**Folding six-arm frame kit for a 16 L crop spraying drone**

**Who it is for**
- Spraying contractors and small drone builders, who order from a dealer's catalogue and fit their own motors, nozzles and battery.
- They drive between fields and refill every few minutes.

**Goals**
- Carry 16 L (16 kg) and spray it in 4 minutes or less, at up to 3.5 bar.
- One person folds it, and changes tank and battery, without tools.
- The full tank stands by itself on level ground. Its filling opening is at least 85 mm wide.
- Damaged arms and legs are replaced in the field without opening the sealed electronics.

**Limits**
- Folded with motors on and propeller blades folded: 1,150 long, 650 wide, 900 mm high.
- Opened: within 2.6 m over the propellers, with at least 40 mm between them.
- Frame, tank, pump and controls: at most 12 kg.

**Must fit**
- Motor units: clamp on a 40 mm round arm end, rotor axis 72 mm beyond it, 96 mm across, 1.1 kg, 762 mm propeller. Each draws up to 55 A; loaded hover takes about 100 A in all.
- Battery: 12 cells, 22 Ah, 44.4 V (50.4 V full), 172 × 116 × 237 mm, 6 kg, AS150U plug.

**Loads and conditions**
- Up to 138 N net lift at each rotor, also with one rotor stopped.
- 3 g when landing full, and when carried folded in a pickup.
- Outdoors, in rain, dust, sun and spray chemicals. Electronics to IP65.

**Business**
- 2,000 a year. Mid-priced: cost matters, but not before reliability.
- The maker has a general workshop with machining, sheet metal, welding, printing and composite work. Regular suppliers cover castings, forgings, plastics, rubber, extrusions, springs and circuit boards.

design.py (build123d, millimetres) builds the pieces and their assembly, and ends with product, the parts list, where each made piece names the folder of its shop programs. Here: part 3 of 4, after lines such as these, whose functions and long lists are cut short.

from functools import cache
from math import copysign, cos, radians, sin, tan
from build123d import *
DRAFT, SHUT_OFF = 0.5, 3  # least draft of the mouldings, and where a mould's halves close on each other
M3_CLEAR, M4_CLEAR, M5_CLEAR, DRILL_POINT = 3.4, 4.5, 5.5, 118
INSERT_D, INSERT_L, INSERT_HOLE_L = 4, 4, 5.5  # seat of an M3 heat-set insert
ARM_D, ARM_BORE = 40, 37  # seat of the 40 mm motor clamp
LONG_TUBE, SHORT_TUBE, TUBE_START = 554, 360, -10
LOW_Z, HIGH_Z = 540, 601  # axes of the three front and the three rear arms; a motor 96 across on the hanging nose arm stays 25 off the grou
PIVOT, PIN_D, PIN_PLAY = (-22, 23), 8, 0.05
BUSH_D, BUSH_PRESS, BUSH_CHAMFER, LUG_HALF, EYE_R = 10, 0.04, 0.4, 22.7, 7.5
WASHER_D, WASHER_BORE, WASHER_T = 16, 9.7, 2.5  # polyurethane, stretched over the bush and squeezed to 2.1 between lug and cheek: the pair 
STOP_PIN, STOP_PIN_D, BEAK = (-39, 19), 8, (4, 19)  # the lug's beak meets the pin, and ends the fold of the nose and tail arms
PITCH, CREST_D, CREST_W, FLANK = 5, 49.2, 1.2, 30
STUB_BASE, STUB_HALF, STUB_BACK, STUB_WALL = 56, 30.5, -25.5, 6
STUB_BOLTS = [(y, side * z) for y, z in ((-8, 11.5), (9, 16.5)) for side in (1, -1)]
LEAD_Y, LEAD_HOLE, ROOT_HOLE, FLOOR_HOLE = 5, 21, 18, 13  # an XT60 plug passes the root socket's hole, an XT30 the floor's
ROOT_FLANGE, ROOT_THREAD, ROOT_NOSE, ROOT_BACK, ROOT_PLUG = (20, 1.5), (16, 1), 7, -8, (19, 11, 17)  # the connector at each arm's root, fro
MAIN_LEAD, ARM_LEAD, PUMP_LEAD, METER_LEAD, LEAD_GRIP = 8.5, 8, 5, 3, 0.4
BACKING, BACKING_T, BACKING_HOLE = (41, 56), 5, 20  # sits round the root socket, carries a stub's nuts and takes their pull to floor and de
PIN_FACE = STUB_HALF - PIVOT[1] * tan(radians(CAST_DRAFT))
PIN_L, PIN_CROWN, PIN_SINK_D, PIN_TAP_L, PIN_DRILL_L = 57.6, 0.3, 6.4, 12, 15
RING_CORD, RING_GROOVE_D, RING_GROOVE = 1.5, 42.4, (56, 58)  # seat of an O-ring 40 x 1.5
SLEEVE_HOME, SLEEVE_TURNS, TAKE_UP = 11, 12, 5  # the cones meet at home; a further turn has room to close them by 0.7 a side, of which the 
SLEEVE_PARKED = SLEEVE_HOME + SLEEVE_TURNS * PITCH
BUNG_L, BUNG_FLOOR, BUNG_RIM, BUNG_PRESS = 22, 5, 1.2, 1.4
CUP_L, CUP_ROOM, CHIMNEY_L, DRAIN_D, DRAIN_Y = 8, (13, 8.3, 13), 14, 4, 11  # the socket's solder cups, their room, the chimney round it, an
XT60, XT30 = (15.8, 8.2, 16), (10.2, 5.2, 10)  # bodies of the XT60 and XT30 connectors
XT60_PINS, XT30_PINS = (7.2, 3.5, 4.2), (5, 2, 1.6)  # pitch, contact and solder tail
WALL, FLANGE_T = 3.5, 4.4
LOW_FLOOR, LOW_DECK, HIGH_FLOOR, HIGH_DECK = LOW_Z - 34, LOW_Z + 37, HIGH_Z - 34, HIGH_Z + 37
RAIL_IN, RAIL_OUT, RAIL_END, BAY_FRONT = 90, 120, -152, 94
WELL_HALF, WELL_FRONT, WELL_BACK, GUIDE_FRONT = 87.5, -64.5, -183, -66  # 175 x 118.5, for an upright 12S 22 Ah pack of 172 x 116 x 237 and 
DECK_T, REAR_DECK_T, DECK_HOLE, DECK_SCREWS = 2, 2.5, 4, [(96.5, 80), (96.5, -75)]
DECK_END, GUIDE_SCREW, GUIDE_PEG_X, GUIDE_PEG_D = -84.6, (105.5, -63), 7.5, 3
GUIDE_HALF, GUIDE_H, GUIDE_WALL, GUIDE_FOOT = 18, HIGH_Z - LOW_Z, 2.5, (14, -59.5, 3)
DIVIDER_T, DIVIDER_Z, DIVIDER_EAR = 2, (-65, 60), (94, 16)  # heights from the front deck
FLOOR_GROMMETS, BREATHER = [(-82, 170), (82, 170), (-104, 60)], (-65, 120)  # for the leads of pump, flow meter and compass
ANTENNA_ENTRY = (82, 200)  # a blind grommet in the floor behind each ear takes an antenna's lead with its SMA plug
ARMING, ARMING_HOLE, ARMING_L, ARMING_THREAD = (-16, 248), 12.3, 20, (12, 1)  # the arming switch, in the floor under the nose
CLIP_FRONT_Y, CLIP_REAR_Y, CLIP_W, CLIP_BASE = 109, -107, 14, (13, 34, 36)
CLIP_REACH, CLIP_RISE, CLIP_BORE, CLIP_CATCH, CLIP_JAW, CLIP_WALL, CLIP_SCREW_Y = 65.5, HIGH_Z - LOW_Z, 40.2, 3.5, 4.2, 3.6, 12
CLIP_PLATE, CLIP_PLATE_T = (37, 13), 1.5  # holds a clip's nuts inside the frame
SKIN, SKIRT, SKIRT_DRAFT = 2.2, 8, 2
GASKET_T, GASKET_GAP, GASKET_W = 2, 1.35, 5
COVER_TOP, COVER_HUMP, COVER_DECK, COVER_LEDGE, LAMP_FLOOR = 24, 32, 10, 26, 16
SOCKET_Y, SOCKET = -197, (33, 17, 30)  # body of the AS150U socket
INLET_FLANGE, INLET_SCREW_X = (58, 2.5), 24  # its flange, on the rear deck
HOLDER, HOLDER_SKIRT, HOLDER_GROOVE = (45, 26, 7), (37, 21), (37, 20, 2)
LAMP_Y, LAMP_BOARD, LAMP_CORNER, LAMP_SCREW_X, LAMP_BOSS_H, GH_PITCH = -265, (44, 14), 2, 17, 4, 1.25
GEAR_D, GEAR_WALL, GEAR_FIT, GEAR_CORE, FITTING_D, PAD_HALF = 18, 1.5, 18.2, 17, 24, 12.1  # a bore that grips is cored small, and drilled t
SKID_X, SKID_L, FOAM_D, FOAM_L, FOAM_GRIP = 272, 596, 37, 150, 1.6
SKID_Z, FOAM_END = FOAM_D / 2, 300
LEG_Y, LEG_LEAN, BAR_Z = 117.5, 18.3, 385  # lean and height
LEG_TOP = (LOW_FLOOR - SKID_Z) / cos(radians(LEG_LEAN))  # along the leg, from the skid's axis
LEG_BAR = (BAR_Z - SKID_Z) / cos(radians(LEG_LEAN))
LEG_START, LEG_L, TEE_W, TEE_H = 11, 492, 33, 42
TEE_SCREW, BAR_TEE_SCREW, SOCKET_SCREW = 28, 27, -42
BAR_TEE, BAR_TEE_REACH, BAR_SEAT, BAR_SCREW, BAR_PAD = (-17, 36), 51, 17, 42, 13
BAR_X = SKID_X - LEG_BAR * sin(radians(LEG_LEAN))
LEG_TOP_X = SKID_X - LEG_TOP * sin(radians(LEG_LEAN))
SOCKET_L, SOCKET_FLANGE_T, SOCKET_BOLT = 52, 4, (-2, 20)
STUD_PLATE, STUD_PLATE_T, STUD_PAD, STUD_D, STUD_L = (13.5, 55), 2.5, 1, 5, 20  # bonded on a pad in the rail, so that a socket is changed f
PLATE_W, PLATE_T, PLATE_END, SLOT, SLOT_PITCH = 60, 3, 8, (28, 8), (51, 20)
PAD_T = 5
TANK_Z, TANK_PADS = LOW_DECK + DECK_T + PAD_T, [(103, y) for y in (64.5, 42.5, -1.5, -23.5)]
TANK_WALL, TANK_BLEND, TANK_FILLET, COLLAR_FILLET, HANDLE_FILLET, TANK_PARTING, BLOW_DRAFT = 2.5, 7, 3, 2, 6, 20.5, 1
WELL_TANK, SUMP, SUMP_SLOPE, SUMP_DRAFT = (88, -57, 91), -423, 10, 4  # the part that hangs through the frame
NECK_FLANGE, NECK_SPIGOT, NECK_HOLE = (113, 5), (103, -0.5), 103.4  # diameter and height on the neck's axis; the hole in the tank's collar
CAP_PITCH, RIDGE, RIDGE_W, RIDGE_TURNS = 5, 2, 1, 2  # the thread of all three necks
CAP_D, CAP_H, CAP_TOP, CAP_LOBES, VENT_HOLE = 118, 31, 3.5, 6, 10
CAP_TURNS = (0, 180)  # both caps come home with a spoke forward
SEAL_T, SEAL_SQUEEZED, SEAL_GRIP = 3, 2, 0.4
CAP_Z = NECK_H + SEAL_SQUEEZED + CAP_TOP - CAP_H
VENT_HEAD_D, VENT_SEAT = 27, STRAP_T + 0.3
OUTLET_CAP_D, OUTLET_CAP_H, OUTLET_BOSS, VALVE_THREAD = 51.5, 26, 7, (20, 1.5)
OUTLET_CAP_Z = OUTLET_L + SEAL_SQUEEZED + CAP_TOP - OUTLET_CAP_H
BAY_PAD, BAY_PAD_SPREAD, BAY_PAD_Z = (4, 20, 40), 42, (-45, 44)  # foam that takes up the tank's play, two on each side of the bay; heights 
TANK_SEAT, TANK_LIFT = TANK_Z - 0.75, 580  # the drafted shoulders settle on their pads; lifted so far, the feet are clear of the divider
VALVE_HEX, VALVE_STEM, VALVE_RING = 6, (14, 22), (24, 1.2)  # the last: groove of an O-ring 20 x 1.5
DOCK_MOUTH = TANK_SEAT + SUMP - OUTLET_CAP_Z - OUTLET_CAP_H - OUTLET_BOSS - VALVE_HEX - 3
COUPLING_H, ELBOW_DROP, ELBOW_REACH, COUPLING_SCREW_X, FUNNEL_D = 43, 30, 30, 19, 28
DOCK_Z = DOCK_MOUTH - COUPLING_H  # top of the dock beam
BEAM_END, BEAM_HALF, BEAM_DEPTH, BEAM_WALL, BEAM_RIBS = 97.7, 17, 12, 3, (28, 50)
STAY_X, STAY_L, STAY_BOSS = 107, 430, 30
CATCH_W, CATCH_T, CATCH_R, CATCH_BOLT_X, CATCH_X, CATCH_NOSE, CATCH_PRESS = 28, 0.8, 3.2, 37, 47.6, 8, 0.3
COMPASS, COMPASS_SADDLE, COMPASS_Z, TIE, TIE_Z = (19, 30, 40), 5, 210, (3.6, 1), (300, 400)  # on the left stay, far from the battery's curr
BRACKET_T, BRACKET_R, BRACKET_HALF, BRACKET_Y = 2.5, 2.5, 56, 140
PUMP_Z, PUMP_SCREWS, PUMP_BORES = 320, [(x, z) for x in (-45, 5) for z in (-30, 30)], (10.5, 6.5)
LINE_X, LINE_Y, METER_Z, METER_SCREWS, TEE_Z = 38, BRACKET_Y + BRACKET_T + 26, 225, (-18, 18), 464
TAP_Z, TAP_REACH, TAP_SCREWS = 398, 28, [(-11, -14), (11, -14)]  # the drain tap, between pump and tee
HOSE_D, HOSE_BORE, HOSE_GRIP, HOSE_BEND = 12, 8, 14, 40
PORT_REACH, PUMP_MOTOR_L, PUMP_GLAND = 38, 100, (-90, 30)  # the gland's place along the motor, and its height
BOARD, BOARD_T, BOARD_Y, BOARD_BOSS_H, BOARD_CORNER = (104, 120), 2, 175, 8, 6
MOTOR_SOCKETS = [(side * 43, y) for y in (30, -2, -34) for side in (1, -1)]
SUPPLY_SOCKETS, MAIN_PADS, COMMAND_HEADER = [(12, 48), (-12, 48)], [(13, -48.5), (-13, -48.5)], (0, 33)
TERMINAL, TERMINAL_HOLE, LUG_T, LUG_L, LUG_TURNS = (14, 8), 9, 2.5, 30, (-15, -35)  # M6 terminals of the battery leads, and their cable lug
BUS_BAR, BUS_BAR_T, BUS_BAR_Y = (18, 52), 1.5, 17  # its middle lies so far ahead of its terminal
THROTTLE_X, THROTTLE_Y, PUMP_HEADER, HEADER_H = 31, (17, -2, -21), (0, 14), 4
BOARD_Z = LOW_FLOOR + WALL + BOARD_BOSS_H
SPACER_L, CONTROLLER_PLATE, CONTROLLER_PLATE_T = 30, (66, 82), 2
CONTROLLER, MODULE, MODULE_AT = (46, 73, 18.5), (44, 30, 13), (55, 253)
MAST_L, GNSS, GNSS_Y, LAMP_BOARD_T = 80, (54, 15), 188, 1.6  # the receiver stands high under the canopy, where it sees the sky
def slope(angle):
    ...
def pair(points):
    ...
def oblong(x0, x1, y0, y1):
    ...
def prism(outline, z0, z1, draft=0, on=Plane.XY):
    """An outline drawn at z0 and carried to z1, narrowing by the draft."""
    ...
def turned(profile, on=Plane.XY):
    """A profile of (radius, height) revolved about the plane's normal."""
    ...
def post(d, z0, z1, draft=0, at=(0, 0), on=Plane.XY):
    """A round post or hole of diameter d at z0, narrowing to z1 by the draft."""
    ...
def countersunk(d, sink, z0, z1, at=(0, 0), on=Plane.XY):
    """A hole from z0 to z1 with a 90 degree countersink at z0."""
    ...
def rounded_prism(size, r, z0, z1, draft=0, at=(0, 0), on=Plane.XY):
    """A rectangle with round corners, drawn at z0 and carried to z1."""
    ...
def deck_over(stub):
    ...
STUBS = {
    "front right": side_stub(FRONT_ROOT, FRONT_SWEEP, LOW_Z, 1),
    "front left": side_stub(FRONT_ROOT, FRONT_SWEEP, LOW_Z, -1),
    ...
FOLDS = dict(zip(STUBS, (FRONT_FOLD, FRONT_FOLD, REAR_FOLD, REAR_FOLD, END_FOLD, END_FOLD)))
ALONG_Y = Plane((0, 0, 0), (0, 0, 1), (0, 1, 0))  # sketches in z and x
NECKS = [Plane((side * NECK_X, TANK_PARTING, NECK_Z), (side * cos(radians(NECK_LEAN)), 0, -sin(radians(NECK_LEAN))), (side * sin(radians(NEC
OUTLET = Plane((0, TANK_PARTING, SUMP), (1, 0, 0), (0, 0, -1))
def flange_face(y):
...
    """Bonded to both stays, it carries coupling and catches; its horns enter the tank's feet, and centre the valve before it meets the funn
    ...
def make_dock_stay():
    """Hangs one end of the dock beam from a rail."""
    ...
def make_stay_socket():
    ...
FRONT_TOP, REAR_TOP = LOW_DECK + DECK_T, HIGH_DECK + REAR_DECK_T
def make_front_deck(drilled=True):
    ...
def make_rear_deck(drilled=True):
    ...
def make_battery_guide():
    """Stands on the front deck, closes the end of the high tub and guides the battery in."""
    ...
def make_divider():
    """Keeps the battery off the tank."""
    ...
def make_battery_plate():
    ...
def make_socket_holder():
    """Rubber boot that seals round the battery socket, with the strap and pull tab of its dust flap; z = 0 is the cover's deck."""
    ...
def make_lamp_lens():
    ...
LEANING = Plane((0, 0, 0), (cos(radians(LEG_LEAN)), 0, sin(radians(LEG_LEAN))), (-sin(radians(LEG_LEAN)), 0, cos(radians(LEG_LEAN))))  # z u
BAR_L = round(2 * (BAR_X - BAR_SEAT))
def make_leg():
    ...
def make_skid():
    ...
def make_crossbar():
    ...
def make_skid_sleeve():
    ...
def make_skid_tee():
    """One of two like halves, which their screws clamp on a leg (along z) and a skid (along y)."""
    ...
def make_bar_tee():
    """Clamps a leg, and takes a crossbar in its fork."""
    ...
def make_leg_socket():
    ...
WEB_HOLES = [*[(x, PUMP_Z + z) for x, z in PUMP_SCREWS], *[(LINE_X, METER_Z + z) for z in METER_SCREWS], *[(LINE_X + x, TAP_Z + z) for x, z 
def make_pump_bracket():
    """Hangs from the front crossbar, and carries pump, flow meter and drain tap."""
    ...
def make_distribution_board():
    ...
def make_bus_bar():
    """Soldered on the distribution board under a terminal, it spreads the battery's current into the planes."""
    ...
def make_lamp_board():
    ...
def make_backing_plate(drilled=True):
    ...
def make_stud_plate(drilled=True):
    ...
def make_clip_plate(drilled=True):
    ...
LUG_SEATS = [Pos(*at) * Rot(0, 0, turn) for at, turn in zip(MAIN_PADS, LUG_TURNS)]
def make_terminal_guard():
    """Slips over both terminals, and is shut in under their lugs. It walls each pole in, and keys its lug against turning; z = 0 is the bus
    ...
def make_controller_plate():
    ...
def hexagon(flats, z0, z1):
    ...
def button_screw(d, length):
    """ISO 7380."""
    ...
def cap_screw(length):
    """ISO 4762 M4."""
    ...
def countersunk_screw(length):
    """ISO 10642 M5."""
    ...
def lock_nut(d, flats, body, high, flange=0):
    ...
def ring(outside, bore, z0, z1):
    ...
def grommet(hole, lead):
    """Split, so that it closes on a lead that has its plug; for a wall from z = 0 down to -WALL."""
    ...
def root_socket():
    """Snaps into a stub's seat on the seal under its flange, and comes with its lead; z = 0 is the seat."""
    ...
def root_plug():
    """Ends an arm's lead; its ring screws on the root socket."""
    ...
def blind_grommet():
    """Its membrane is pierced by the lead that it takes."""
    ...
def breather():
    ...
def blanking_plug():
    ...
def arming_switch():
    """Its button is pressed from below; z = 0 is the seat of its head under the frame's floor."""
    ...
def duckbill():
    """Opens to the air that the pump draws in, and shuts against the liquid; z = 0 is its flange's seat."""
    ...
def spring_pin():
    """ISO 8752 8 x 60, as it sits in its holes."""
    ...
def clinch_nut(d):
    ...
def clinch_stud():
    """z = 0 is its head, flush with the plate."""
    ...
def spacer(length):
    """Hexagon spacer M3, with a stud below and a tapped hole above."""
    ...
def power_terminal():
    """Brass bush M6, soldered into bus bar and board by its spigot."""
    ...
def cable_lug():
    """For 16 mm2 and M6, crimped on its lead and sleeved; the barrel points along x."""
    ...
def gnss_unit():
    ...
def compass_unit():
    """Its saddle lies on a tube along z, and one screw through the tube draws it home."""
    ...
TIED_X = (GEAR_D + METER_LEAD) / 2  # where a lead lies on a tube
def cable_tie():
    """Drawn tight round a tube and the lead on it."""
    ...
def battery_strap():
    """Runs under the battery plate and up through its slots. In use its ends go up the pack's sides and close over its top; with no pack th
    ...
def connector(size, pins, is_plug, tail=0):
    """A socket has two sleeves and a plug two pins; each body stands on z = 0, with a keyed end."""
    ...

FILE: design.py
def battery_socket():
    """AS150U: two power sleeves and four signal contacts in a shroud, with a flange; z = 0 is its mouth."""
    seat = REAR_TOP - SOCKET_TOP
    with BuildPart() as socket:
        add(rounded_prism(SOCKET[:2], 5, 0, -SOCKET[2]))
        add(rounded_prism((INLET_FLANGE[0], SOCKET[1]), 5, seat, seat + INLET_FLANGE[1]))
        add([post(M3_CLEAR, seat, seat + INLET_FLANGE[1], at=at) for at in pair([(INLET_SCREW_X, 0)])], mode=Mode.SUBTRACT)
        add(rounded_prism((SOCKET[0] - 3, SOCKET[1] - 3), 4.5, 0, -4), mode=Mode.SUBTRACT)
        for x in (-9, 9):
            add(post(10, -4, -0.5, at=(x, 0)))
            add(post(7, 0, -18, at=(x, 0)), mode=Mode.SUBTRACT)
        with Locations((0, 0, -4)), GridLocations(3, 7, 2, 2):
            Hole(0.6, 5)
    return socket.part


def unit_case(size):
    with BuildPart() as case:
        with BuildSketch():
            RectangleRounded(*size[:2], 3)
        extrude(amount=size[2])
        chamfer(case.edges().group_by(Axis.Z)[-1], 1)
        with Locations(*[(0, side * size[1] / 2, size[2] / 2) for side in (1, -1)]):  # the rows of sockets
            Box(size[0] - 10, 3, size[2] / 2.5, mode=Mode.SUBTRACT)
    return case.part


def push_in_ports(bores=(HOSE_BORE, HOSE_BORE)):
    """A unit's inlet below and outlet above, each with a 12 mm push-in fitting."""
    return [room for side, bore in zip((-1, 1), bores) for room in (post(bore, 0, side * PORT_REACH), post(HOSE_D, side * PORT_REACH, side * (PORT_REACH - HOSE_GRIP)))]


STAND_OFF = BRACKET_Y + BRACKET_T - LINE_Y  # from the hose line back to the bracket's web


def pump():
    """123 x 76 x 52; its ports lie on z, and its lead enters a gland at the motor's end."""
    with BuildPart() as unit:
        add(rounded_prism((46, 52), 8, -25, 25))
        add([post(46, -20, -PUMP_MOTOR_L, on=Plane.YZ), post(PUMP_LEAD + 4, 0, PUMP_GLAND[1], at=(PUMP_GLAND[0], 0))])
        add(post(20, -PORT_REACH, PORT_REACH))
        add(prism(oblong(-PORT_REACH, PORT_REACH, -92, -24), STAND_OFF, STAND_OFF + 7, on=ALONG_Y))
        add([*push_in_ports(PUMP_BORES), post(PUMP_LEAD, PUMP_GLAND[1], PUMP_GLAND[1] - 5, at=(PUMP_GLAND[0], 0))], mode=Mode.SUBTRACT)
        add([post(4, STAND_OFF, STAND_OFF + 7, at=(z, x - LINE_X), on=ALONG_Y) for x, z in PUMP_SCREWS], mode=Mode.SUBTRACT)
    return unit.part


def flow_meter():
    with BuildPart() as unit:
        add(post(20, -PORT_REACH, PORT_REACH))
        add(post(36, STAND_OFF + 2, 14, on=ALONG_Y))
        add(prism(oblong(-24, 24, -7, 7), STAND_OFF, STAND_OFF + 9, on=ALONG_Y))
        add(push_in_ports(), mode=Mode.SUBTRACT)
        add([post(4, STAND_OFF, STAND_OFF + 8, at=(z, 0), on=ALONG_Y) for z in METER_SCREWS], mode=Mode.SUBTRACT)
    return unit.part


def drain_tap():
    """Three-way tap with 12 mm push-in ports, its lever up for spraying; with the lever forward, the liquid leaves by the front port. The drain hose lies loose in the kit, and is not drawn."""
    with BuildPart() as tap:
        add([post(20, -TAP_REACH, TAP_REACH), post(18, STAND_OFF + 2, TAP_REACH, on=ALONG_Y), post(8, 0, 16, on=Plane.YZ)])
        add(prism(oblong(-26, 8, -17, 17), STAND_OFF, STAND_OFF + 8, on=ALONG_Y))
        add(prism(oblong(-4, 4, -6, 24), 15, 19, on=Plane.YZ))  # lever
        add([post(HOSE_BORE, -TAP_REACH, TAP_REACH), *[post(HOSE_D, side * TAP_REACH, side * (TAP_REACH - HOSE_GRIP)) for side in (1, -1)]], mode=Mode.SUBTRACT)
        add(post(HOSE_D, TAP_REACH, TAP_REACH - HOSE_GRIP, on=ALONG_Y), mode=Mode.SUBTRACT)
        add([post(4, STAND_OFF, STAND_OFF + 7, at=(z, x), on=ALONG_Y) for x, z in TAP_SCREWS], mode=Mode.SUBTRACT)
    return tap.part


def hose_tee():
    """12 mm from below, 8 mm to each side for the nozzle hoses."""
    with BuildPart() as tee:
        add(post(20, -24, 4))
        add(post(15, -24, 24, on=Plane.YZ))
        add([post(HOSE_D, -24, HOSE_GRIP - 24), post(HOSE_BORE, -24, 0), post(8, -24, 24, on=Plane.YZ)], mode=Mode.SUBTRACT)
    return tee.part


def outlet_valve():
    """Self-sealing plug of the tank's coupling with its strainer; z = 0 bears on the outlet cap."""
    thread, (stem, reach) = OUTLET_BOSS + CAP_TOP, VALVE_STEM
    with BuildPart() as valve:
        add([hexagon(27, 0, -VALVE_HEX), post(VALVE_THREAD[0], 0, thread), post(17, thread, thread + 35), post(stem, -VALVE_HEX, -VALVE_HEX - reach)])
        add(ring(VALVE_RING[0], VALVE_THREAD[0], 0, -VALVE_RING[1]), mode=Mode.SUBTRACT)
        add(post(HOSE_BORE + 2, -VALVE_HEX - reach, thread + 33), mode=Mode.SUBTRACT)
        with Locations((0, 0, thread + 18)), PolarLocations(7, 6):
            Box(6, 3, 28, mode=Mode.SUBTRACT)
    return valve.part


ELBOW_WAY = Vector(LINE_X, LINE_Y - TANK_PARTING, 0)

def coupling_socket():
    """Stands on the dock beam; its funnel leads the valve's stem in, and the stem's valve opens as the tank seats; z = 0 is its mouth."""
    elbow, (stem, reach) = Plane((0, 0, -ELBOW_DROP), z_dir=ELBOW_WAY), VALVE_STEM
    with BuildPart() as socket:
        add([turned([(0, 0), (FUNNEL_D / 2 + 2, 0), (FUNNEL_D / 2 + 2, -2), (12, -9), (12, -COUPLING_H), (0, -COUPLING_H)]), post(20, 0, ELBOW_REACH, on=elbow)])
        add(rounded_prism((2 * COUPLING_SCREW_X + 10, 14), 4, -COUPLING_H, 8 - COUPLING_H))
        add([countersunk(stem + 0.1, FUNNEL_D, 0, -reach - 1), post(HOSE_BORE + 2, -reach, -ELBOW_DROP - 5), post(HOSE_BORE, 0, ELBOW_REACH, on=elbow), post(HOSE_D, ELBOW_REACH, ELBOW_REACH - HOSE_GRIP, on=elbow)], mode=Mode.SUBTRACT)
        add([post(4, -COUPLING_H, 7 - COUPLING_H, at=at) for at in pair([(COUPLING_SCREW_X, 0)])], mode=Mode.SUBTRACT)
    return socket.part


def hose(*corners):
    with BuildPart() as part:
        with BuildLine() as path:
            FilletPolyline(*corners, radius=HOSE_BEND) if len(corners) > 2 else Line(*corners)
        with BuildSketch(Plane(corners[0], z_dir=Vector(corners[1]) - Vector(corners[0]))):
            Circle(HOSE_D / 2)
            Circle(HOSE_BORE / 2, mode=Mode.SUBTRACT)
        sweep(path=path.line)
    return part.part


# ---------------------------------------------------------------- where things stand

PIVOT_AT = Pos(*PIVOT, 0)
STUB_AT = [stub.location for stub in STUBS.values()]
ARM_AT = [stub.location * PIVOT_AT * Rot(0, 0, FOLDS[name]) * PIVOT_AT.inverse() for name, stub in STUBS.items()]
SLEEVE_AT = [arm * Plane.YZ.offset(SLEEVE_PARKED).location for arm in ARM_AT]
BUNG_X = [TUBE_START + length - BUNG_L for length in [LONG_TUBE] * 4 + [SHORT_TUBE] * 2]
BUNG_AT = [arm * Plane.YZ.offset(x).location for arm, x in zip(ARM_AT, BUNG_X)]
FLIP = Rot(180, 0, 0)


def behind_seat(stub, y, z, depth=0):
    """On the tub's drafted inner face, or a depth off it, behind a point of a stub's seat."""
    height = stub.from_local_coords((0, y, z)).Z
    at = stub.from_local_coords((-STUB_BASE - WALL - depth - (deck_over(stub) - height) * slope(DRAFT), y, z))
    return Plane(at, stub.y_dir, Vector(0, 0, slope(DRAFT)) - stub.x_dir)


STUB_SCREW_AT = [stub * Plane.YZ.offset(flange_face(y)).location * Pos(y, z) for stub in STUB_AT for y, z in STUB_BOLTS]
BACKING_AT = [behind_seat(stub, LEAD_Y, 0).location for stub in STUBS.values()]
PIN_AT = [at * PIVOT_AT * (FLIP if stub.z_dir.Z < -0.5 else Pos()) for at, stub in zip(STUB_AT, STUBS.values())]  # an upright pin has its head on top
STUB_NUT_AT = [Plane(behind_seat(stub, y, z, BACKING_T + 0.02).origin, stub.y_dir, -stub.x_dir).location for stub in STUBS.values() for y, z in STUB_BOLTS]
ROOT_AT = [stub * Plane.YZ.offset(-STUB_BASE).location * Pos(LEAD_Y, 0) for stub in STUB_AT]
CLIP_SCREW_AT = [seat * Plane.YZ.offset(CLIP_BASE[0] - CLIP_SCREW_Y * slope(DRAFT) + 0.02).location * Pos(y, 0) for seat in CLIP_SEATS for y in (-CLIP_SCREW_Y, CLIP_SCREW_Y)]
CLIP_PLATE_AT = [seat * Plane.YZ.offset(-WALL).location * FLIP for seat in CLIP_SEATS]
CLIP_NUT_AT = [plate * Pos(x, 0, CLIP_PLATE_T) for plate in CLIP_PLATE_AT for x in (-CLIP_SCREW_Y, CLIP_SCREW_Y)]

CORNERS = [Pos(0, y, 0) * Rot(0, 0, turn) for y in (LEG_Y, -LEG_Y) for turn in (0, 180)]  # front right, front left, rear right, rear left
TEE_AT = [corner * Pos(SKID_X, 0, SKID_Z) * LEANING.location for corner in CORNERS]
BAR_TEE_AT = [corner * Pos(BAR_X, 0, BAR_Z) for corner in CORNERS]
LEG_SOCKET_AT = [corner * Pos(LEG_TOP_X, 0, LOW_FLOOR) for corner in CORNERS]
SKID_AT = [Rot(0, 0, turn) * Pos(SKID_X, 0, SKID_Z) * LEANING.location * Rot(90, 0, 0) for turn in (0, 180)]
SIDES = [Pos(0, TANK_PARTING, 0) * Rot(0, 0, turn) for turn in (0, 180)]  # right and left of the outlet
STAY_AT = [side * Pos(STAY_X, 0, 0) for side in SIDES]
GEAR_PINS = [*[tee * Plane.YZ.location * Pos(0, h) for h in (0, TEE_SCREW, LEG_BAR + BAR_TEE_SCREW, LEG_TOP + SOCKET_SCREW) for tee in TEE_AT],
             *[stay * Plane.YZ.location * Pos(0, LOW_FLOOR + SOCKET_SCREW) * FLIP for stay in STAY_AT]]
GEAR_SCREW_AT = [pin * Pos(0, 0, PAD_HALF) for pin in GEAR_PINS]
BAR_SCREW_AT = [tee * Pos(-BAR_SCREW, 0, -BAR_PAD) * FLIP for tee in BAR_TEE_AT]
GEAR_NUT_AT = [pin * Pos(0, 0, -PAD_HALF) * FLIP for pin in GEAR_PINS]
BAR_NUT_AT = [tee * Pos(-BAR_SCREW, 0, BAR_PAD + t) for tee, t in zip(BAR_TEE_AT, (BRACKET_T, BRACKET_T, PLATE_T, PLATE_T))]

TANK_AT = Pos(0, 0, TANK_SEAT)
NECK_AT = [TANK_AT * neck.location for neck in NECKS]
CAP_AT = [neck * Pos(0, 0, CAP_Z) * Rot(0, 0, turn) for neck, turn in zip(NECK_AT, CAP_TURNS)]
OUTLET_AT = TANK_AT * OUTLET.offset(OUTLET_CAP_Z).location
DIVIDER_AT = Pos(0, WELL_FRONT + DIVIDER_T - 0.1, FRONT_TOP)
BAY_WALLS = [*[wall * Rot(0, -DRAFT, 0) * Pos(0, 0, BAY_PAD_Z[0]) for wall in (*[side * Pos(RAIL_IN, 0, LOW_DECK) for side in SIDES], Pos(0, BAY_FRONT, LOW_DECK) * Rot(0, 0, 90))],
             DIVIDER_AT * Pos(0, 0, BAY_PAD_Z[1]) * Rot(0, 0, -90)]  # x runs into the wall
BAY_PAD_AT = [wall * Pos(0, way * BAY_PAD_SPREAD, 0) * Rot(turn, 0, 0) for wall, turn in zip(BAY_WALLS, (0, 0, 0, 90)) for way in (1, -1)]
VALVE_AT = OUTLET_AT * Pos(0, 0, OUTLET_CAP_H + OUTLET_BOSS) * FLIP
COUPLING_AT = Pos(0, TANK_PARTING, DOCK_MOUTH)
DOCK_SCREW_AT = [side * Pos(CATCH_BOLT_X, 0, DOCK_Z - BEAM_WALL) * FLIP for side in SIDES]
COMPASS_AT = STAY_AT[1] * Pos(0, 0, COMPASS_Z)
ELBOW = COUPLING_AT.position - Vector(0, 0, ELBOW_DROP)
HOSE_ENTRY = PORT_REACH - HOSE_GRIP
CANOPY_Z, COVER_Z = FRONT_TOP + GASKET_GAP, REAR_TOP + GASKET_GAP
BOARD_TOP = BOARD_Z + BOARD_T
PLATE_Z = BOARD_TOP + SPACER_L
GNSS_PLATE_Z = PLATE_Z + CONTROLLER_PLATE_T + MAST_L
GUARD_AT = Pos(0, BOARD_Y, BOARD_TOP + BUS_BAR_T)
LUG_AT = [GUARD_AT * seat * Pos(0, 0, TERMINAL[1]) for seat in LUG_SEATS]
SOCKET_TOP = COVER_Z + COVER_DECK + HOLDER[2] - 0.5
MOTOR_SOCKET_AT = [Pos(x, BOARD_Y + y, BOARD_TOP) * Rot(0, 0, -90) for x, y in MOTOR_SOCKETS]  # a socket's keyed end is its minus pole, and stands over the board's ground pad
SUPPLY_SOCKET_AT = [Pos(x, BOARD_Y + y, BOARD_TOP) * Rot(0, 0, 180) for x, y in SUPPLY_SOCKETS]
MODULE_PLACES = [(*at, LOW_FLOOR + WALL) for at in pair([MODULE_AT])]  # power module, receiver
ON_WEB = Plane.XZ.offset(-BRACKET_Y).location


def xyz(point):
    return [round(v, 3) for v in point]


def toward(place, x, y, z):
    """A direction given in a placed piece's coordinates."""
    return xyz((place * Pos(x, y, z)).position - place.position)


def copies(name, numbers):
    return [f"{name}-{n}" for n in (range(1, numbers + 1) if isinstance(numbers, int) else numbers)]


def put(names, way, travel):
    return {"put": [names] if isinstance(names, str) else names, "from": list(way), "travel": travel}


def run(corners, radius, body="frame"):
    """The points of a cable that runs straight from corner to corner and rounds each one."""
    corners = [Vector(c) for c in corners]
    ways = [(b - a).normalized() for a, b in zip(corners, corners[1:])]
    points = [(corners[0], ways[0])]
    for corner, before, after in zip(corners[1:], ways, ways[1:]):
        half = radians(before.get_angle(after)) / 2
        middle = corner + (after - before).normalized() * radius * (1 / cos(half) - 1)
        points += [(corner - before * radius * tan(half), before), (middle, (before + after).normalized()), (corner + after * radius * tan(half), after)]
    points.append((corners[-1], ways[-1]))
    return [[body, xyz(p), xyz(way)] for k, (p, way) in enumerate(points) if k == 0 or (p - points[k - 1][0]).length > 1]


def cable(d, finish, corners):
    return {"d": d, "finish": finish, "through": run(corners, 3.1 * d)}


def command_wire(header, plug, height):
    """The command wire from a header of the distribution board to a plug's side, where it enters the lead's sleeve."""
    start, end = (Vector(x, BOARD_Y + y, BOARD_TOP + z) for (x, y), z in ((header, HEADER_H), (plug, height)))
    return cable(1.5, "white rubber", [start, (start.X, start.Y, end.Z), end])


def lamp_wire(side, finish, start):
    """One of the pair from the flight controller, through the left rail, to its contact of the lamp board's JST GH socket."""
    e, (x, y, z) = side * GH_PITCH / 2, start
    low, high = LOW_Z + 27, HIGH_Z + 23
    return cable(1.2, finish, [(x + e, y, z), (x + e, 112 - e, z), (-80, 106 - e, low), (-110 + e, 104 - e, low), (-110 + e, -90, low), (-108 + e, -100, high),
                               (-100 + e, -208 + e, high), (-30, -226 + e, high), (e, -232 + e, high + 22), (e, LAMP_Y + 5, high + 22)])


def main_lead(k, finish, reach, corners):
    """From the lug on a terminal of the distribution board, through the right rail beside its fellow, to the battery socket."""
    start, out = ((LUG_AT[k] * Pos(x, 0, MAIN_LEAD / 2 + 0.7)).position for x in (LUG_L - 5, reach))
    return cable(MAIN_LEAD, finish, [start, out, *corners, (*corners[-1][:2], SOCKET_TOP - SOCKET[2])])


def body_lead(name, socket, corners):
    """From a plug on the distribution board to the back of a root socket."""
    root, (x, y) = ROOT_AT[list(STUBS).index(name)], MOTOR_SOCKETS[socket]
    start = (x, BOARD_Y + y, BOARD_TOP + 2 * XT60[2])
    return cable(ARM_LEAD, "black rubber", [start, (*start[:2], corners[0][2]), *corners[:-1], *[(root * Pos(0, 0, z)).position for z in (-corners[-1], ROOT_BACK)]])


def arm_lead(k, name):
    """From a root plug, round the pivot, to the socket in the tube."""
    in_stub = run([(ROOT_AT[k] * Pos(0, 0, z)).position for z in (ROOT_PLUG[2], 28)], 25)
    in_arm = run([(ARM_AT[k] * Pos(x, 0, 0)).position for x in (TUBE_START + 8, BUNG_X[k] + BUNG_FLOOR - CUP_L)], 25, f"{name} arm")
    return {"d": ARM_LEAD, "finish": "black rubber", "through": in_stub + in_arm}


def compass_lead(end):
    """Up the left stay under its ties, through the rail's floor and along the rail to the flight controller."""
    (x, y), tied, lane = FLOOR_GROMMETS[2], -STAY_X - TIED_X, LOW_Z - 2
    return cable(METER_LEAD, "black rubber", [(tied, TANK_PARTING, COMPASS_Z + COMPASS[2] / 2), (tied, TANK_PARTING, TIE_Z[1] + 20), (tied, y - 10, TIE_Z[1] + 40),
                                              (x, y, LOW_FLOOR - 35), (x, y, lane - 8), (-109, 71, lane), (-109, 97, lane), (-92, 118, lane), (end[0], 118, end[2]), end])


if __name__ == "__main__":
    stub, lug, shell, sleeve, clip = make_stub(), make_root_lug(), make_thread_shell(), make_lock_sleeve(), make_arm_clip()
    long_tube, short_tube, pin, bush, bung = make_long_tube(), make_short_tube(), make_pivot_pin(), make_pivot_bush(), make_arm_bung()
    leg, skid, crossbar, foam, skid_tee, bar_tee, leg_socket = make_leg(), make_skid(), make_crossbar(), make_skid_sleeve(), make_skid_tee(), make_bar_tee(), make_leg_socket()
    backing, guide, cap, cap_seal, strap, vent = make_backing_plate(), make_battery_guide(), make_filler_cap(), make_cap_seal(), make_cap_strap(), make_vent_plug()
    neck, foot, stay, catch, controller_plate, bus_bar = make_filler_neck(), make_tank_foot(), make_dock_stay(), make_tank_catch(), make_controller_plate(), make_bus_bar()
    stay_socket, stud_plate, clip_plate = make_stay_socket(), make_stud_plate(), make_clip_plate()
    m3x6, m3x8, m3x10, m4x8, m4x12, m4x25, m4x30, m4x35, m6x10 = (button_screw(*size) for size in ((3, 6), (3, 8), (3, 10), (4, 8), (4, 12), (4, 25), (4, 30), (4, 35), (6, 10)))
    stub_screw, pivot_screw, clip_screw, m4_nut, m5_nut = countersunk_screw(20), countersunk_screw(12), cap_screw(20), lock_nut(4, 7, 3.2, 5), lock_nut(5, 8, 4.7, 7.1, 11.8)
    insert, washer, o_ring = ring(INSERT_D, 3, -INSERT_L, 0), ring(WASHER_D, WASHER_BORE, 0, WASHER_T), Torus(ARM_D / 2 + RING_CORD / 2, RING_CORD / 2)
    stop_pin, pad, small_grommet, spare_grommet, plug = spring_pin(), post(20, 0, -PAD_T, 18), grommet(FLOOR_HOLE, METER_LEAD), blind_grommet(), blanking_plug()
    wall_socket, arm_plug, stud, m4_clinch, tie = root_socket(), root_plug(), clinch_stud(), clinch_nut(4), cable_tie()
    xt60_socket, xt60_plug, arm_socket = connector(XT60, XT60_PINS, False, 3), connector(XT60, XT60_PINS, True), connector(XT60, XT60_PINS, False, CUP_L)
    xt30_socket, xt30_plug = connector(XT30, XT30_PINS, False, 3), connector(XT30, XT30_PINS, True)
    m3_clinch, m5_clinch, vent_valve, hex_spacer, mast, terminal, lead_lug = clinch_nut(3), clinch_nut(5), duckbill(), spacer(SPACER_L), spacer(MAST_L), power_terminal(), cable_lug()
    assembly = Compound(children=[
        make_body_frame(),  # Body frame-1
        *[Pos(*at) * insert for at in INSERTS],  # Insert
        *[at * wall_socket for at in ROOT_AT],  # Root socket
        *[at * arm_plug for at in ROOT_AT],  # Root plug
        Pos(*FLOOR_GROMMETS[0], LOW_FLOOR + WALL) * grommet(FLOOR_HOLE, PUMP_LEAD),  # Pump grommet-1
        Pos(*FLOOR_GROMMETS[1], LOW_FLOOR + WALL) * small_grommet,  # Meter grommet-1
        Pos(*FLOOR_GROMMETS[2], LOW_FLOOR + WALL) * small_grommet,  # Compass grommet-1
        *[Pos(*at, LOW_FLOOR + WALL) * spare_grommet for at in pair([ANTENNA_ENTRY])],  # Antenna grommet
        Pos(*BREATHER, LOW_FLOOR) * FLIP * breather(),  # Breather-1
        Pos(*ARMING, LOW_FLOOR) * arming_switch(),  # Arming switch-1
        Pos(*ARMING, LOW_FLOOR + WALL) * lock_nut(ARMING_THREAD[0], 14, 3.5, 4),  # Switch nut-1
        *[Pos(*at, FRONT_TOP) * plug for at in ANTENNA_HOLES],  # Antenna hole plug
        *[Pos(*at, FRONT_TOP) * m3x6 for at in ANTENNA_PLACES],  # Antenna screw
        *[at * stub for at in STUB_AT],  # Stub
        *[at * backing for at in BACKING_AT],  # Backing plate
        *[at * stub_screw for at in STUB_SCREW_AT],  # Stub screw
        *[at * m5_clinch for at in STUB_NUT_AT],  # Stub nut
        *[at * Pos(0, 0, PIN_FACE) * pin for at in PIN_AT],  # Pivot pin
        *[at * Pos(0, 0, -PIN_FACE) * FLIP * pivot_screw for at in PIN_AT],  # Pivot screw, thread lock
        *[at * PIVOT_AT * Pos(0, 0, z) * washer for at in STUB_AT for z in (LUG_HALF, -LUG_HALF - WASHER_T)],  # Thrust washer
        *[at * Pos(*STOP_PIN, -30) * stop_pin for at in STUB_AT[4:]],  # Stop pin
        *[at * lug for at in ARM_AT],  # Root lug
        *[at * PIVOT_AT * FLIP * bush for at in ARM_AT],  # Pivot bush
        *[at * long_tube for at in ARM_AT[:4]],  # Long arm tube
        *[at * short_tube for at in ARM_AT[4:]],  # Short arm tube
        *[at * shell for at in ARM_AT],  # Thread shell
        *[at * sleeve for at in SLEEVE_AT],  # Lock sleeve
        *[at * Pos(0, 0, sum(RING_GROOVE) / 2) * o_ring for at in SLEEVE_AT],  # Friction ring
        *[at * bung for at in BUNG_AT],  # Arm bung
        *[at * Pos(0, 0, BUNG_FLOOR) * arm_socket for at in BUNG_AT],  # Arm socket
        *[at * clip for at in CLIP_SEATS],  # Arm clip
        *[at * clip_screw for at in CLIP_SCREW_AT],  # Clip screw
        *[at * clip_plate for at in CLIP_PLATE_AT],  # Clip plate
        *[at * m4_clinch for at in CLIP_NUT_AT],  # Clip nut
        *[at * leg_socket for at in LEG_SOCKET_AT],  # Leg socket
        *[Pos(*at, STUD_SEAT) * stud_plate for at in STUD_PLATE_PLACES],  # Stud plate
        *[Pos(*at, STUD_SEAT + STUD_PLATE_T) * FLIP * stud for at in STUD_PLACES],  # Socket stud
        *[Pos(*at, LOW_FLOOR - SOCKET_FLANGE_T) * FLIP * m5_nut for at in STUD_PLACES],  # Flange nut
        *[at * Pos(0, 0, LEG_START) * leg for at in TEE_AT],  # Leg
        *[at * Rot(0, 0, turn) * skid_tee for turn in (0, 180) for at in TEE_AT],  # Skid tee
        *[at * bar_tee for at in BAR_TEE_AT],  # Bar tee
        *[at * Pos(0, 0, -SKID_L / 2) * skid for at in SKID_AT],  # Skid
        *[at * Pos(0, 0, z) * foam for at in SKID_AT for z in (FOAM_END - FOAM_L, -FOAM_END)],  # Skid sleeve
        *[Pos(-BAR_L / 2, y, BAR_Z) * Rot(0, 90, 0) * crossbar for y in (LEG_Y, -LEG_Y)],  # Crossbar
        *[at * m4x30 for at in GEAR_SCREW_AT],  # Gear screw
        *[at * m4x35 for at in BAR_SCREW_AT],  # Bar screw
        *[at * m4_nut for at in GEAR_NUT_AT],  # Gear nut
        *[at * m4_nut for at in BAR_NUT_AT],  # Bar nut
        Pos(0, -LEG_Y, BAR_Z + BAR_PAD) * make_battery_plate(),  # Battery plate-1
        Pos(0, -LEG_Y, BAR_Z + BAR_PAD) * battery_strap(),  # Battery strap-1
        make_pump_bracket(),  # Pump bracket-1
        Pos(LINE_X, LINE_Y, PUMP_Z) * pump(),  # Pump-1
        Pos(LINE_X, LINE_Y, METER_Z) * flow_meter(),  # Flow meter-1
        *[at * Pos(0, 0, LOW_FLOOR) * stay_socket for at in STAY_AT],  # Stay socket
        *[at * Pos(0, 0, STAY_FOOT) * stay for at in STAY_AT],  # Dock stay
        Pos(0, TANK_PARTING, DOCK_Z) * make_dock_beam(),  # Dock beam-1
        COMPASS_AT * compass_unit(),  # Compass-1
        COMPASS_AT * Plane.YZ.offset(-GEAR_D / 2).location * FLIP * m4x25,  # Compass screw-1
        *[STAY_AT[1] * Pos(0, 0, z) * tie for z in TIE_Z],  # Cable tie
        *[side * Pos(0, 0, DOCK_Z) * catch for side in SIDES],  # Tank catch
        *[at * m4x12 for at in DOCK_SCREW_AT],  # Dock screw
        *[at * Pos(0, 0, -BEAM_WALL - CATCH_T) * FLIP * m4_nut for at in DOCK_SCREW_AT],  # Dock nut
        COUPLING_AT * coupling_socket(),  # Coupling socket-1
        *[side * Pos(COUPLING_SCREW_X, 0, DOCK_Z - BEAM_WALL) * FLIP * m4x8 for side in SIDES],  # Coupling screw
        *[ON_WEB * Pos(*at) * m4x8 for at in WEB_HOLES],  # Bracket screw
        hose(ELBOW + ELBOW_WAY.normalized() * (ELBOW_REACH - HOSE_GRIP), ELBOW + ELBOW_WAY, (LINE_X, LINE_Y, METER_Z - HOSE_ENTRY)),  # Suction hose-1
        hose((LINE_X, LINE_Y, METER_Z + HOSE_ENTRY), (LINE_X, LINE_Y, PUMP_Z - HOSE_ENTRY)),  # Meter hose-1
        hose((LINE_X, LINE_Y, PUMP_Z + HOSE_ENTRY), (LINE_X, LINE_Y, TAP_Z - TAP_REACH + HOSE_GRIP)),  # Pressure hose-1
        Pos(LINE_X, LINE_Y, TAP_Z) * drain_tap(),  # Drain tap-1
        hose((LINE_X, LINE_Y, TAP_Z + TAP_REACH - HOSE_GRIP), (LINE_X, LINE_Y, TEE_Z - 24 + HOSE_GRIP)),  # Tap hose-1
        Pos(LINE_X, LINE_Y, TEE_Z) * hose_tee(),  # Hose tee-1
        Pos(0, BOARD_Y, BOARD_Z) * make_distribution_board(),  # Distribution board-1
        *[at * xt60_socket for at in MOTOR_SOCKET_AT],  # Motor socket
        *[at * Pos(0, 0, XT60[2]) * xt60_plug for at in MOTOR_SOCKET_AT],  # Motor plug
        *[at * xt30_socket for at in SUPPLY_SOCKET_AT],  # Supply socket
        *[at * Pos(0, 0, XT30[2]) * xt30_plug for at in SUPPLY_SOCKET_AT],  # Supply plug
        *[Pos(x, BOARD_Y + y + BUS_BAR_Y, BOARD_TOP) * bus_bar for x, y in MAIN_PADS],  # Bus bar
        *[Pos(x, BOARD_Y + y, BOARD_TOP + BUS_BAR_T) * terminal for x, y in MAIN_PADS],  # Power terminal
        GUARD_AT * make_terminal_guard(),  # Terminal guard-1
        *[at * lead_lug for at in LUG_AT],  # Cable lug
        *[at * Pos(0, 0, LUG_T) * m6x10 for at in LUG_AT],  # Terminal screw
        *[Pos(*at, BOARD_TOP) * hex_spacer for at in BOARD_PLACES],  # Spacer
        *[Pos(0, BOARD_Y, z) * controller_plate for z in (PLATE_Z, GNSS_PLATE_Z)],  # Controller plate
        *[Pos(*at, PLATE_Z + CONTROLLER_PLATE_T) * mast for at in BOARD_PLACES],  # Long spacer
        *[Pos(*at, GNSS_PLATE_Z + CONTROLLER_PLATE_T) * m3x8 for at in BOARD_PLACES],  # Plate screw
        Pos(0, GNSS_Y, GNSS_PLATE_Z + CONTROLLER_PLATE_T) * gnss_unit(),  # GNSS receiver-1
        Pos(0, BOARD_Y, PLATE_Z + CONTROLLER_PLATE_T) * unit_case(CONTROLLER),  # Flight controller-1
        Pos(*MODULE_PLACES[0]) * unit_case(MODULE),  # Power module-1
        Pos(*MODULE_PLACES[1]) * unit_case(MODULE),  # Receiver-1
        Pos(0, LAMP_Y, HIGH_DECK + LAMP_BOSS_H) * make_lamp_board(),  # Lamp board-1
        *[Pos(*at, HIGH_DECK + LAMP_BOSS_H + LAMP_BOARD_T) * m3x6 for at in LAMP_PLACES],  # Lamp screw
        Pos(0, 0, LOW_DECK) * make_front_deck(),  # Front deck-1
        Pos(0, 0, HIGH_DECK) * make_rear_deck(),  # Rear deck-1
        *[Pos(*at, FRONT_TOP) * m3x6 for at in pair(DECK_SCREWS)],  # Deck screw
        *[Pos(*at, LOW_DECK) * FLIP * m3_clinch for at in pair([GUIDE_SCREW])],  # Guide nut
        *[Pos(*at, HIGH_DECK) * FLIP * m3_clinch for at in INLET_PLACES],  # Inlet nut
        *[Pos(*at, FRONT_TOP) * FLIP * pad for at in pair(TANK_PADS)],  # Tank pad
        *[Pos(x, 0, FRONT_TOP) * guide for x, _ in pair([GUIDE_SCREW])],  # Battery guide
        *[Pos(*at, FRONT_TOP + GUIDE_FOOT[2]) * m3x8 for at in pair([GUIDE_SCREW])],  # Guide screw
        DIVIDER_AT * Rot(90, 0, 0) * make_divider(),  # Divider-1
        *[at * Pos(-BAY_PAD[0] / 2, 0, 0) * Box(*BAY_PAD) for at in BAY_PAD_AT],  # Bay pad
        Pos(0, 0, FRONT_TOP) * make_canopy_gasket(),  # Canopy gasket-1
        Pos(0, 0, CANOPY_Z) * make_canopy(),  # Canopy-1
        *[Pos(*at, CANOPY_Z + SKIN) * m3x10 for at in CANOPY_PLACES],  # Canopy screw
        Pos(0, 0, REAR_TOP) * make_rear_gasket(),  # Rear gasket-1
        Pos(0, 0, COVER_Z) * make_rear_cover(),  # Rear cover-1
        *[Pos(*at, COVER_Z + SKIN) * m3x10 for at in COVER_PLACES],  # Cover screw
        Pos(0, 0, COVER_Z + LAMP_FLOOR) * make_lamp_lens(),  # Lamp lens-1
        Pos(0, SOCKET_Y, COVER_Z + COVER_DECK) * make_socket_holder(),  # Socket holder-1

        Pos(0, SOCKET_Y, SOCKET_TOP) * battery_socket(),  # Battery socket-1
        *[Pos(*at, REAR_TOP + INLET_FLANGE[1]) * m3x8 for at in INLET_PLACES],  # Inlet screw
        TANK_AT * make_tank(),  # Tank-1
        *[at * Rot(0, 0, turn) * neck for at, turn in zip(NECK_AT, CAP_TURNS)],  # Filler neck
        *[side * Pos(0, 0, TANK_SEAT + SUMP) * foot for side in SIDES],  # Tank foot
        *[at * cap for at in CAP_AT],  # Filler cap
        *[at * Pos(0, 0, CAP_H - CAP_TOP - SEAL_T) * cap_seal for at in CAP_AT],  # Cap seal
        *[at * Pos(0, 0, NECK_FLANGE[1]) * strap for at in NECK_AT],  # Cap strap
        *[at * Pos(0, 0, CAP_H) * vent for at in CAP_AT],  # Vent plug
        *[at * Pos(0, 0, CAP_H + VENT_SEAT) * vent_valve for at in CAP_AT],  # Vent valve
        OUTLET_AT * make_outlet_cap(),  # Outlet cap-1
        OUTLET_AT * Pos(0, 0, OUTLET_CAP_H - CAP_TOP - SEAL_T) * make_outlet_seal(),  # Outlet seal-1
        VALVE_AT * outlet_valve(),  # Outlet valve-1
        VALVE_AT * Pos(0, 0, -VALVE_RING[1] / 2) * Torus((VALVE_THREAD[0] + RING_CORD) / 2, RING_CORD / 2),  # Valve ring-1
    ])

    UP, DOWN = (0, 0, 1), (0, 0, -1)
    NYLON, BLACK, WHITE, ANODISED = "PA6-GF30", "#262626 plastic", "white plastic", "#1c1c1c anodised aluminium"
    TUBES, CLIPS = copies("Long arm tube", 4) + copies("Short arm tube", 2), copies("Arm clip", (3, 4, 1, 2))

    def made(name, material, finish, **more):
        return {name: {"folder": name.lower().replace(" ", "_"), "material": material, "finish": finish, **more}}

    def bought(name, what, finish=None, material=None, grams=None, **more):
        facts = {"bought": what, "finish": finish, "material": material, "grams": grams, **more}
        return {name: {key: value for key, value in facts.items() if value}}

    def thread(male, d, pitch, start, end):
        return {"male": male, "d": d, "pitch": pitch, "from": xyz(start), "to": xyz(end)}

    def arm_steps(name):
        """An arm is bonded up and hung in its stub, its washers wet with soap. Its plug is drawn through the stub and mated, and the stub is bolted on; it is changed in the same way, from outside."""
        k = list(STUBS).index(name)
        arm, stub_at, n = ARM_AT[k], STUB_AT[k], k + 1
        out, along, up_pin = toward(stub_at, 1, 0, 0), toward(arm, 1, 0, 0), toward(stub_at, 0, 0, 1)
        bolts = range(4 * k + 1, 4 * k + 5)
        tube_l = BUNG_X[k] + BUNG_L
        return [
            {"group": f"{name} sleeve", "steps": [{"put": [f"Lock sleeve-{n}"]}, put(f"Friction ring-{n}", along, 10)]},
            {"group": f"{name} bung", "steps": [{"put": [f"Arm bung-{n}"]}, put(f"Arm socket-{n}", along, 20)]},
            {"group": f"{name} arm", "steps": [
                {"put": [f"Root lug-{n}"]}, put(f"Pivot bush-{n}", up_pin, 50), put(TUBES[k], along, 55), put(f"Thread shell-{n}", toward(arm, 0, 1, 0), 25),
                put(f"@{name} sleeve", along, tube_l), put(f"@{name} bung", along, BUNG_L + CHIMNEY_L + 5),
                put(f"Thrust washer-{2 * n - 1}", up_pin, 5), put(f"Thrust washer-{2 * n}", toward(stub_at, 0, 0, -1), 5)]},
            {"group": f"{name} joint", "steps": [
                {"put": [f"Stub-{n}"]}, *([put(f"Stop pin-{n - 4}", up_pin, 65)] if n > 4 else []), put(f"@{name} arm", toward(stub_at, 0, 1, 0), 30),
                put(f"Pivot pin-{n}", toward(PIN_AT[k], 0, 0, 1), 65), put(f"Pivot screw, thread lock-{n}", toward(PIN_AT[k], 0, 0, -1), 15)]},
            put(f"Root plug-{n}", out, 10), put(f"@{name} joint", out, 70), put(copies("Stub screw", bolts), out, 27)]

    def plate_steps(plate, fastener, places, each, travel):
        """Each plate has its nuts or studs pressed in, and is bonded into the open tub."""
        return [step for n, way in enumerate((toward(at, 0, 0, 1) for at in places), 1) for step in (
            {"group": f"{plate.lower()} {n}", "steps": [{"put": [f"{plate}-{n}"]}, put(copies(fastener, range(each * (n - 1) + 1, each * n + 1)), way, travel)]},
            put(f"@{plate.lower()} {n}", way, travel))]

    def bolt_steps(screw, nut, places, numbers, length):
        """Through bolts: each screw from its head's side, then its nut from the other."""
        return [step for n in numbers for step in (put(f"{screw}-{n}", toward(places[n - 1], 0, 0, 1), length + 2), put(f"{nut}-{n}", toward(places[n - 1], 0, 0, -1), 10))]

    def gear_bolts(*numbers):
        return bolt_steps("Gear screw", "Gear nut", GEAR_SCREW_AT, numbers, 30)

    def cap_steps(n):
        axis = toward(NECK_AT[n - 1], 0, 0, 1)
        return [{"group": f"cap {n}", "steps": [{"put": [f"Filler cap-{n}"]}, put(f"Cap seal-{n}", toward(NECK_AT[n - 1], 0, 0, -1), CAP_H)]},
                {**put(f"@cap {n}", axis, CAP_H), "lead": CAP_PITCH, "at": xyz(CAP_AT[n - 1].position)}, {"put": [f"Cap strap-{n}"], "in_place": "opened"},
                {"group": f"vent {n}", "steps": [{"put": [f"Vent plug-{n}"]}, put(f"Vent valve-{n}", toward(NECK_AT[n - 1], 0, 0, -1), 12)]}, put(f"@vent {n}", axis, 12)]

    def fold_joints(k, name):
        # The sleeve slides freely for the first 36 of its travel; a hand draws it about half a turn past home, which springs the cradle shut on the tube
        stub_at, fold = STUB_AT[k], FOLDS[name]
        keeper = [CLIPS[k], TUBES[k]] if k < 4 else [f"Thrust washer-{2 * k + 1}", f"Stub-{k + 1}"]
        return [{"name": f"{name} fold", "type": "hinge", "on": "frame", "moves": f"{name} arm", "at": xyz((stub_at * PIVOT_AT).position), "axis": toward(stub_at, 0, 0, -1), "range": [0, fold], "holds_by": keeper},
                {"name": f"{name} lock", "type": "screw", "on": f"{name} arm", "moves": f"{name} sleeve", "at": xyz(SLEEVE_AT[k].position), "axis": toward(SLEEVE_AT[k], 0, 0, -1), "pitch": PITCH,
                 "range": [0, 360 * SLEEVE_TURNS], "after": {f"{name} fold": fold}, "comes_out": True, "holds_by": [f"Friction ring-{k + 1}", TUBES[k]]}]

    def everywhere(joint, share):
        return {f"{name} {joint}": share * (FOLDS[name] if joint == "fold" else 360 * SLEEVE_TURNS) for name in STUBS}

    controller_z = PLATE_Z + CONTROLLER_PLATE_T + CONTROLLER[2] / 2
    controller_front, controller_back = BOARD_Y + CONTROLLER[1] / 2 - 1.5, BOARD_Y - CONTROLLER[1] / 2 + 1.5
    module_y, module_z = MODULE_AT[1] - MODULE[1] / 2 + 1.5, LOW_FLOOR + WALL + MODULE[2] / 2
    plug_y, plug_z = BOARD_Y + SUPPLY_SOCKETS[0][1], BOARD_TOP + 2 * XT30[2]
    gnss_z, cap_off = GNSS_PLATE_Z + CONTROLLER_PLATE_T + GNSS[1] / 3, 5.5 * 360

    product = {
        "name": "Six-arm folding crop spraying drone frame, 16 L",
        "yearly": 2000,
        "pieces": {
            **made("Body frame", NYLON, "#303030 plastic"),
            **made("Canopy", "ASA", WHITE), **made("Rear cover", "ASA", WHITE),
            **made("Canopy gasket", "foam", "black rubber"), **made("Rear gasket", "foam", "black rubber"),  # closed-cell EPDM
            **made("Front deck", "aluminium 6061-T6", ANODISED), **made("Rear deck", "aluminium 6061-T6", ANODISED),
            **made("Battery guide", NYLON, BLACK), **made("Divider", "aluminium 5052-H32", "aluminium"),
            **made("Battery plate", "aluminium 5052-H32", "#666666 anodised aluminium"), **made("Socket holder", "TPU", "#6e6e6e plastic"), **made("Lamp lens", "acrylic", "#ececec plastic"),
            **made("Stub", "aluminium A380", "#262626 paint"), **made("Root lug", "aluminium A380", "#262626 paint"),
            **made("Backing plate", "aluminium 6061-T6", "aluminium"), **made("Stud plate", "aluminium 5052-H32", "aluminium"), **made("Clip plate", "aluminium 5052-H32", "aluminium"),
            **made("Thread shell", NYLON, BLACK), **made("Lock sleeve", NYLON, BLACK),
            **made("Pivot pin", "stainless steel 304", "stainless steel", threads=[thread(False, 5, 0.8, (0, 0, -PIN_L), (0, 0, PIN_TAP_L - PIN_L))]),
            **made("Pivot bush", "brass C360", "brass"), **made("Arm bung", "rubber EPDM", "black rubber"), **made("Arm clip", NYLON, BLACK),
            **made("Leg", "aluminium 6061-T6", ANODISED), **made("Skid", "aluminium 6061-T6", ANODISED), **made("Crossbar", "aluminium 6061-T6", ANODISED),
            **made("Leg socket", NYLON, BLACK), **made("Skid tee", NYLON, BLACK), **made("Bar tee", NYLON, BLACK), **made("Skid sleeve", "foam", "black rubber"),
            **made("Tank", "HDPE", WHITE), **made("Filler neck", "HDPE", WHITE), **made("Tank foot", "HDPE", WHITE), **made("Filler cap", "PP", BLACK),
            **made("Dock stay", "aluminium 6061-T6", ANODISED), **made("Stay socket", NYLON, BLACK), **made("Dock beam", NYLON, BLACK),
            **made("Tank catch", "stainless spring steel 301", "stainless steel", flexible=True),
            **made("Cap seal", "foam", WHITE), **made("Outlet seal", "foam", WHITE),  # closed-cell polyethylene
            **made("Cap strap", "PP", BLACK, flexible=True), **made("Vent plug", "TPE", BLACK),
            **made("Outlet cap", "PP", BLACK, threads=[thread(False, *VALVE_THREAD, (0, 0, OUTLET_CAP_H + OUTLET_BOSS), (0, 0, OUTLET_CAP_H - CAP_TOP))]),
            **made("Pump bracket", "aluminium 5052-H32", ANODISED), **made("Controller plate", "aluminium 5052-H32", ANODISED),
            **made("Distribution board", "FR4", "black plastic"), **made("Bus bar", "copper", "tin"), **made("Terminal guard", "PBT-GF30", BLACK), **made("Lamp board", "FR4", "green plastic"),
            **bought("Long arm tube", f"carbon fibre tube 40 x 37 x {LONG_TUBE}, twill, drilled to order", "#202020 plastic", "carbon fibre", 156),
            **bought("Short arm tube", f"carbon fibre tube 40 x 37 x {SHORT_TUBE}, twill, drilled to order", "#202020 plastic", "carbon fibre", 101),
            **bought("Insert", "INSERT M3x4"), **bought("Friction ring", "ORING 40x1.5", material="rubber EPDM"), **bought("Tank pad", "FOOT 20x5"),
            **bought("Valve ring", "ORING 20x1.5", material="rubber FKM"), **bought("Guide nut", "CLINCH M3", "stainless steel"),
            **bought("Inlet nut", "CLINCH M3", "stainless steel"), **bought("Stub nut", "CLINCH M5", "stainless steel"),
            **bought("Clip nut", "CLINCH M4", "stainless steel"), **bought("Socket stud", f"STUD M{STUD_D}x{STUD_L}", "stainless steel"),
            **bought("Thrust washer", f"polyurethane washer {WASHER_BORE} x {WASHER_D} x {WASHER_T}, 90 Shore A", "black rubber", "TPU"),
            **bought("Battery strap", "hook-and-loop strap 20 x 950", "black rubber", "fabric", 16, flexible=True),
            **bought("Stop pin", "slotted spring pin 8 x 60, ISO 8752, hardened stainless", "stainless steel", "stainless steel 420", 14),
            # Screws that have no lock nut carry a nylon patch, and those through the tub's wall are set in sealant
            **bought("Stub screw", "ISO10642 M5x20", "stainless steel"), **bought("Pivot screw, thread lock", "ISO10642 M5x12", "stainless steel"),
            **{name: {"bought": size, "finish": "stainless steel"} for size, names in (
                ("ISO7380 M3x6", ("Antenna screw", "Lamp screw", "Deck screw")), ("ISO7380 M3x8", ("Plate screw", "Guide screw", "Inlet screw")), ("ISO7380 M3x10", ("Canopy screw", "Cover screw")),
                ("ISO7380 M4x8", ("Bracket screw", "Coupling screw")), ("ISO7380 M4x12", ("Dock screw",)), ("ISO7380 M4x25", ("Compass screw",)), ("ISO7380 M4x30", ("Gear screw",)), ("ISO7380 M4x35", ("Bar screw",)),
                ("ISO7380 M6x10", ("Terminal screw",)), ("ISO4762 M4x20", ("Clip screw",)), ("ISO10511 M4", ("Gear nut", "Bar nut", "Dock nut"))) for name in names},
            **bought("Flange nut", "DIN 6926 M5 nylon-insert flange lock nut", "stainless steel", "stainless steel 304", 2, threads=[thread(False, 5, 0.8, (0, 0, 0), (0, 0, 7.1))]),
            **{name: {"bought": f"hexagon spacer M3 x {length}, male-female", "finish": material.split()[0], "material": material, "grams": 5,
                      "threads": [thread(True, 3, 0.5, (0, 0, 0), (0, 0, -5.5)), thread(False, 3, 0.5, (0, 0, length), (0, 0, length - 8))]}
               for name, length, material in (("Spacer", SPACER_L, "brass C360"), ("Long spacer", MAST_L, "aluminium 6061-T6"))},
            **bought("Power terminal", "solder-in power terminal M6, tinned brass, 350 A", "tin", "brass C360", 9, threads=[thread(False, 6, 1, (0, 0, TERMINAL[1]), (0, 0, -BUS_BAR_T - BOARD_T))]),
            **bought("Cable lug", "crimp cable lug 16 mm2 M6, tinned", "tin", "copper", 8),
            **bought("Antenna grommet", f"blind membrane grommet for a hole of {FLOOR_HOLE} mm", "black rubber", "rubber EPDM"),
            **{name: {"bought": f"split grommet for a hole of {hole} and a cable of {lead} mm", "finish": "black rubber", "material": "rubber EPDM"}
               for name, hole, lead in (("Pump grommet", FLOOR_HOLE, PUMP_LEAD), ("Meter grommet", FLOOR_HOLE, METER_LEAD), ("Compass grommet", FLOOR_HOLE, METER_LEAD))},
            **bought("Bay pad", "self-adhesive EPDM foam pad 40 x 20 x 4 with a slip film", "black rubber", "foam"),
            **bought("Breather", "snap-in membrane vent with its seal, IP67, for a 13 mm hole", BLACK, "PA6", 1), **bought("Vent valve", "duckbill check valve 6.2 mm", BLACK, "rubber FKM"),
            **bought("Antenna hole plug", "blanking plug for a 10 mm hole", "#303030 plastic", "rubber EPDM", 1),
            **bought("Arming switch", "latching push switch M12 x 1 with its seal, IP67", "stainless steel", "stainless steel 304", 10, threads=[thread(True, *ARMING_THREAD, (0, 0, 0), (0, 0, ARMING_L))]),
            **bought("Switch nut", "panel nut M12 x 1, set in thread lock", "stainless steel", "stainless steel 304", 2, threads=[thread(False, *ARMING_THREAD, (0, 0, 0), (0, 0, 4))]),
            **bought("Battery socket", "AS150U anti-spark power socket with flange, DC inlet 44.4 V 150 A", "#e8961e plastic", "PA6", 31),
            **bought("Motor socket", "XT60 connector, board socket, 60 A", "#f0b81e plastic", "PA6", 4), **bought("Motor plug", "XT60 connector, cable plug, 60 A", "#f0b81e plastic", "PA6", 4),
            **bought("Arm socket", "XT60I connector, cable socket, 60 A, with a signal pin", "#f0b81e plastic", "PA6", 4),
            **bought("Root socket", f"snap-in panel connector for a hole of {ROOT_HOLE} mm, socket, 2 x 60 A and a signal pin, IP67", BLACK, "PA6", 7,
                     threads=[thread(True, *ROOT_THREAD, (0, 0, ROOT_FLANGE[1]), (0, 0, ROOT_NOSE))]),
            **bought("Root plug", "cable connector with a screw ring, plug, 2 x 60 A and a signal pin, IP67", BLACK, "PA6", 7,
                     threads=[thread(False, *ROOT_THREAD, (0, 0, ROOT_FLANGE[1]), (0, 0, ROOT_NOSE + 0.5))]),
            **bought("Supply socket", "XT30 connector, board socket, 30 A", "#f0b81e plastic", "PA6", 1), **bought("Supply plug", "XT30 connector, cable plug, 30 A", "#f0b81e plastic", "PA6", 1),
            **bought("Flight controller", "agricultural flight controller with IMU and barometer, 5 V 5 W", "#3a3a3a paint", "aluminium 6061-T6", 87),
            **bought("GNSS receiver", "GNSS receiver, CAN, 5 V", BLACK, "ABS", 45), **bought("Cable tie", f"cable tie {TIE[0]} x 100, UV-stable", BLACK, "PA6", flexible=True),
            **bought("Compass", f"potted compass with a saddle for a tube of {GEAR_D} mm, CAN, 5 V, IP67", BLACK, "ABS", 20, threads=[thread(False, 4, 0.7, (GEAR_D / 2, 0, 0), (GEAR_D / 2 + 9, 0, 0))]),
            **bought("Power module", "power module, 12S in, 5 V 3 A out", BLACK, "ABS", 41), **bought("Receiver", "radio receiver 2.4 GHz, 5 V", BLACK, "ABS", 20),
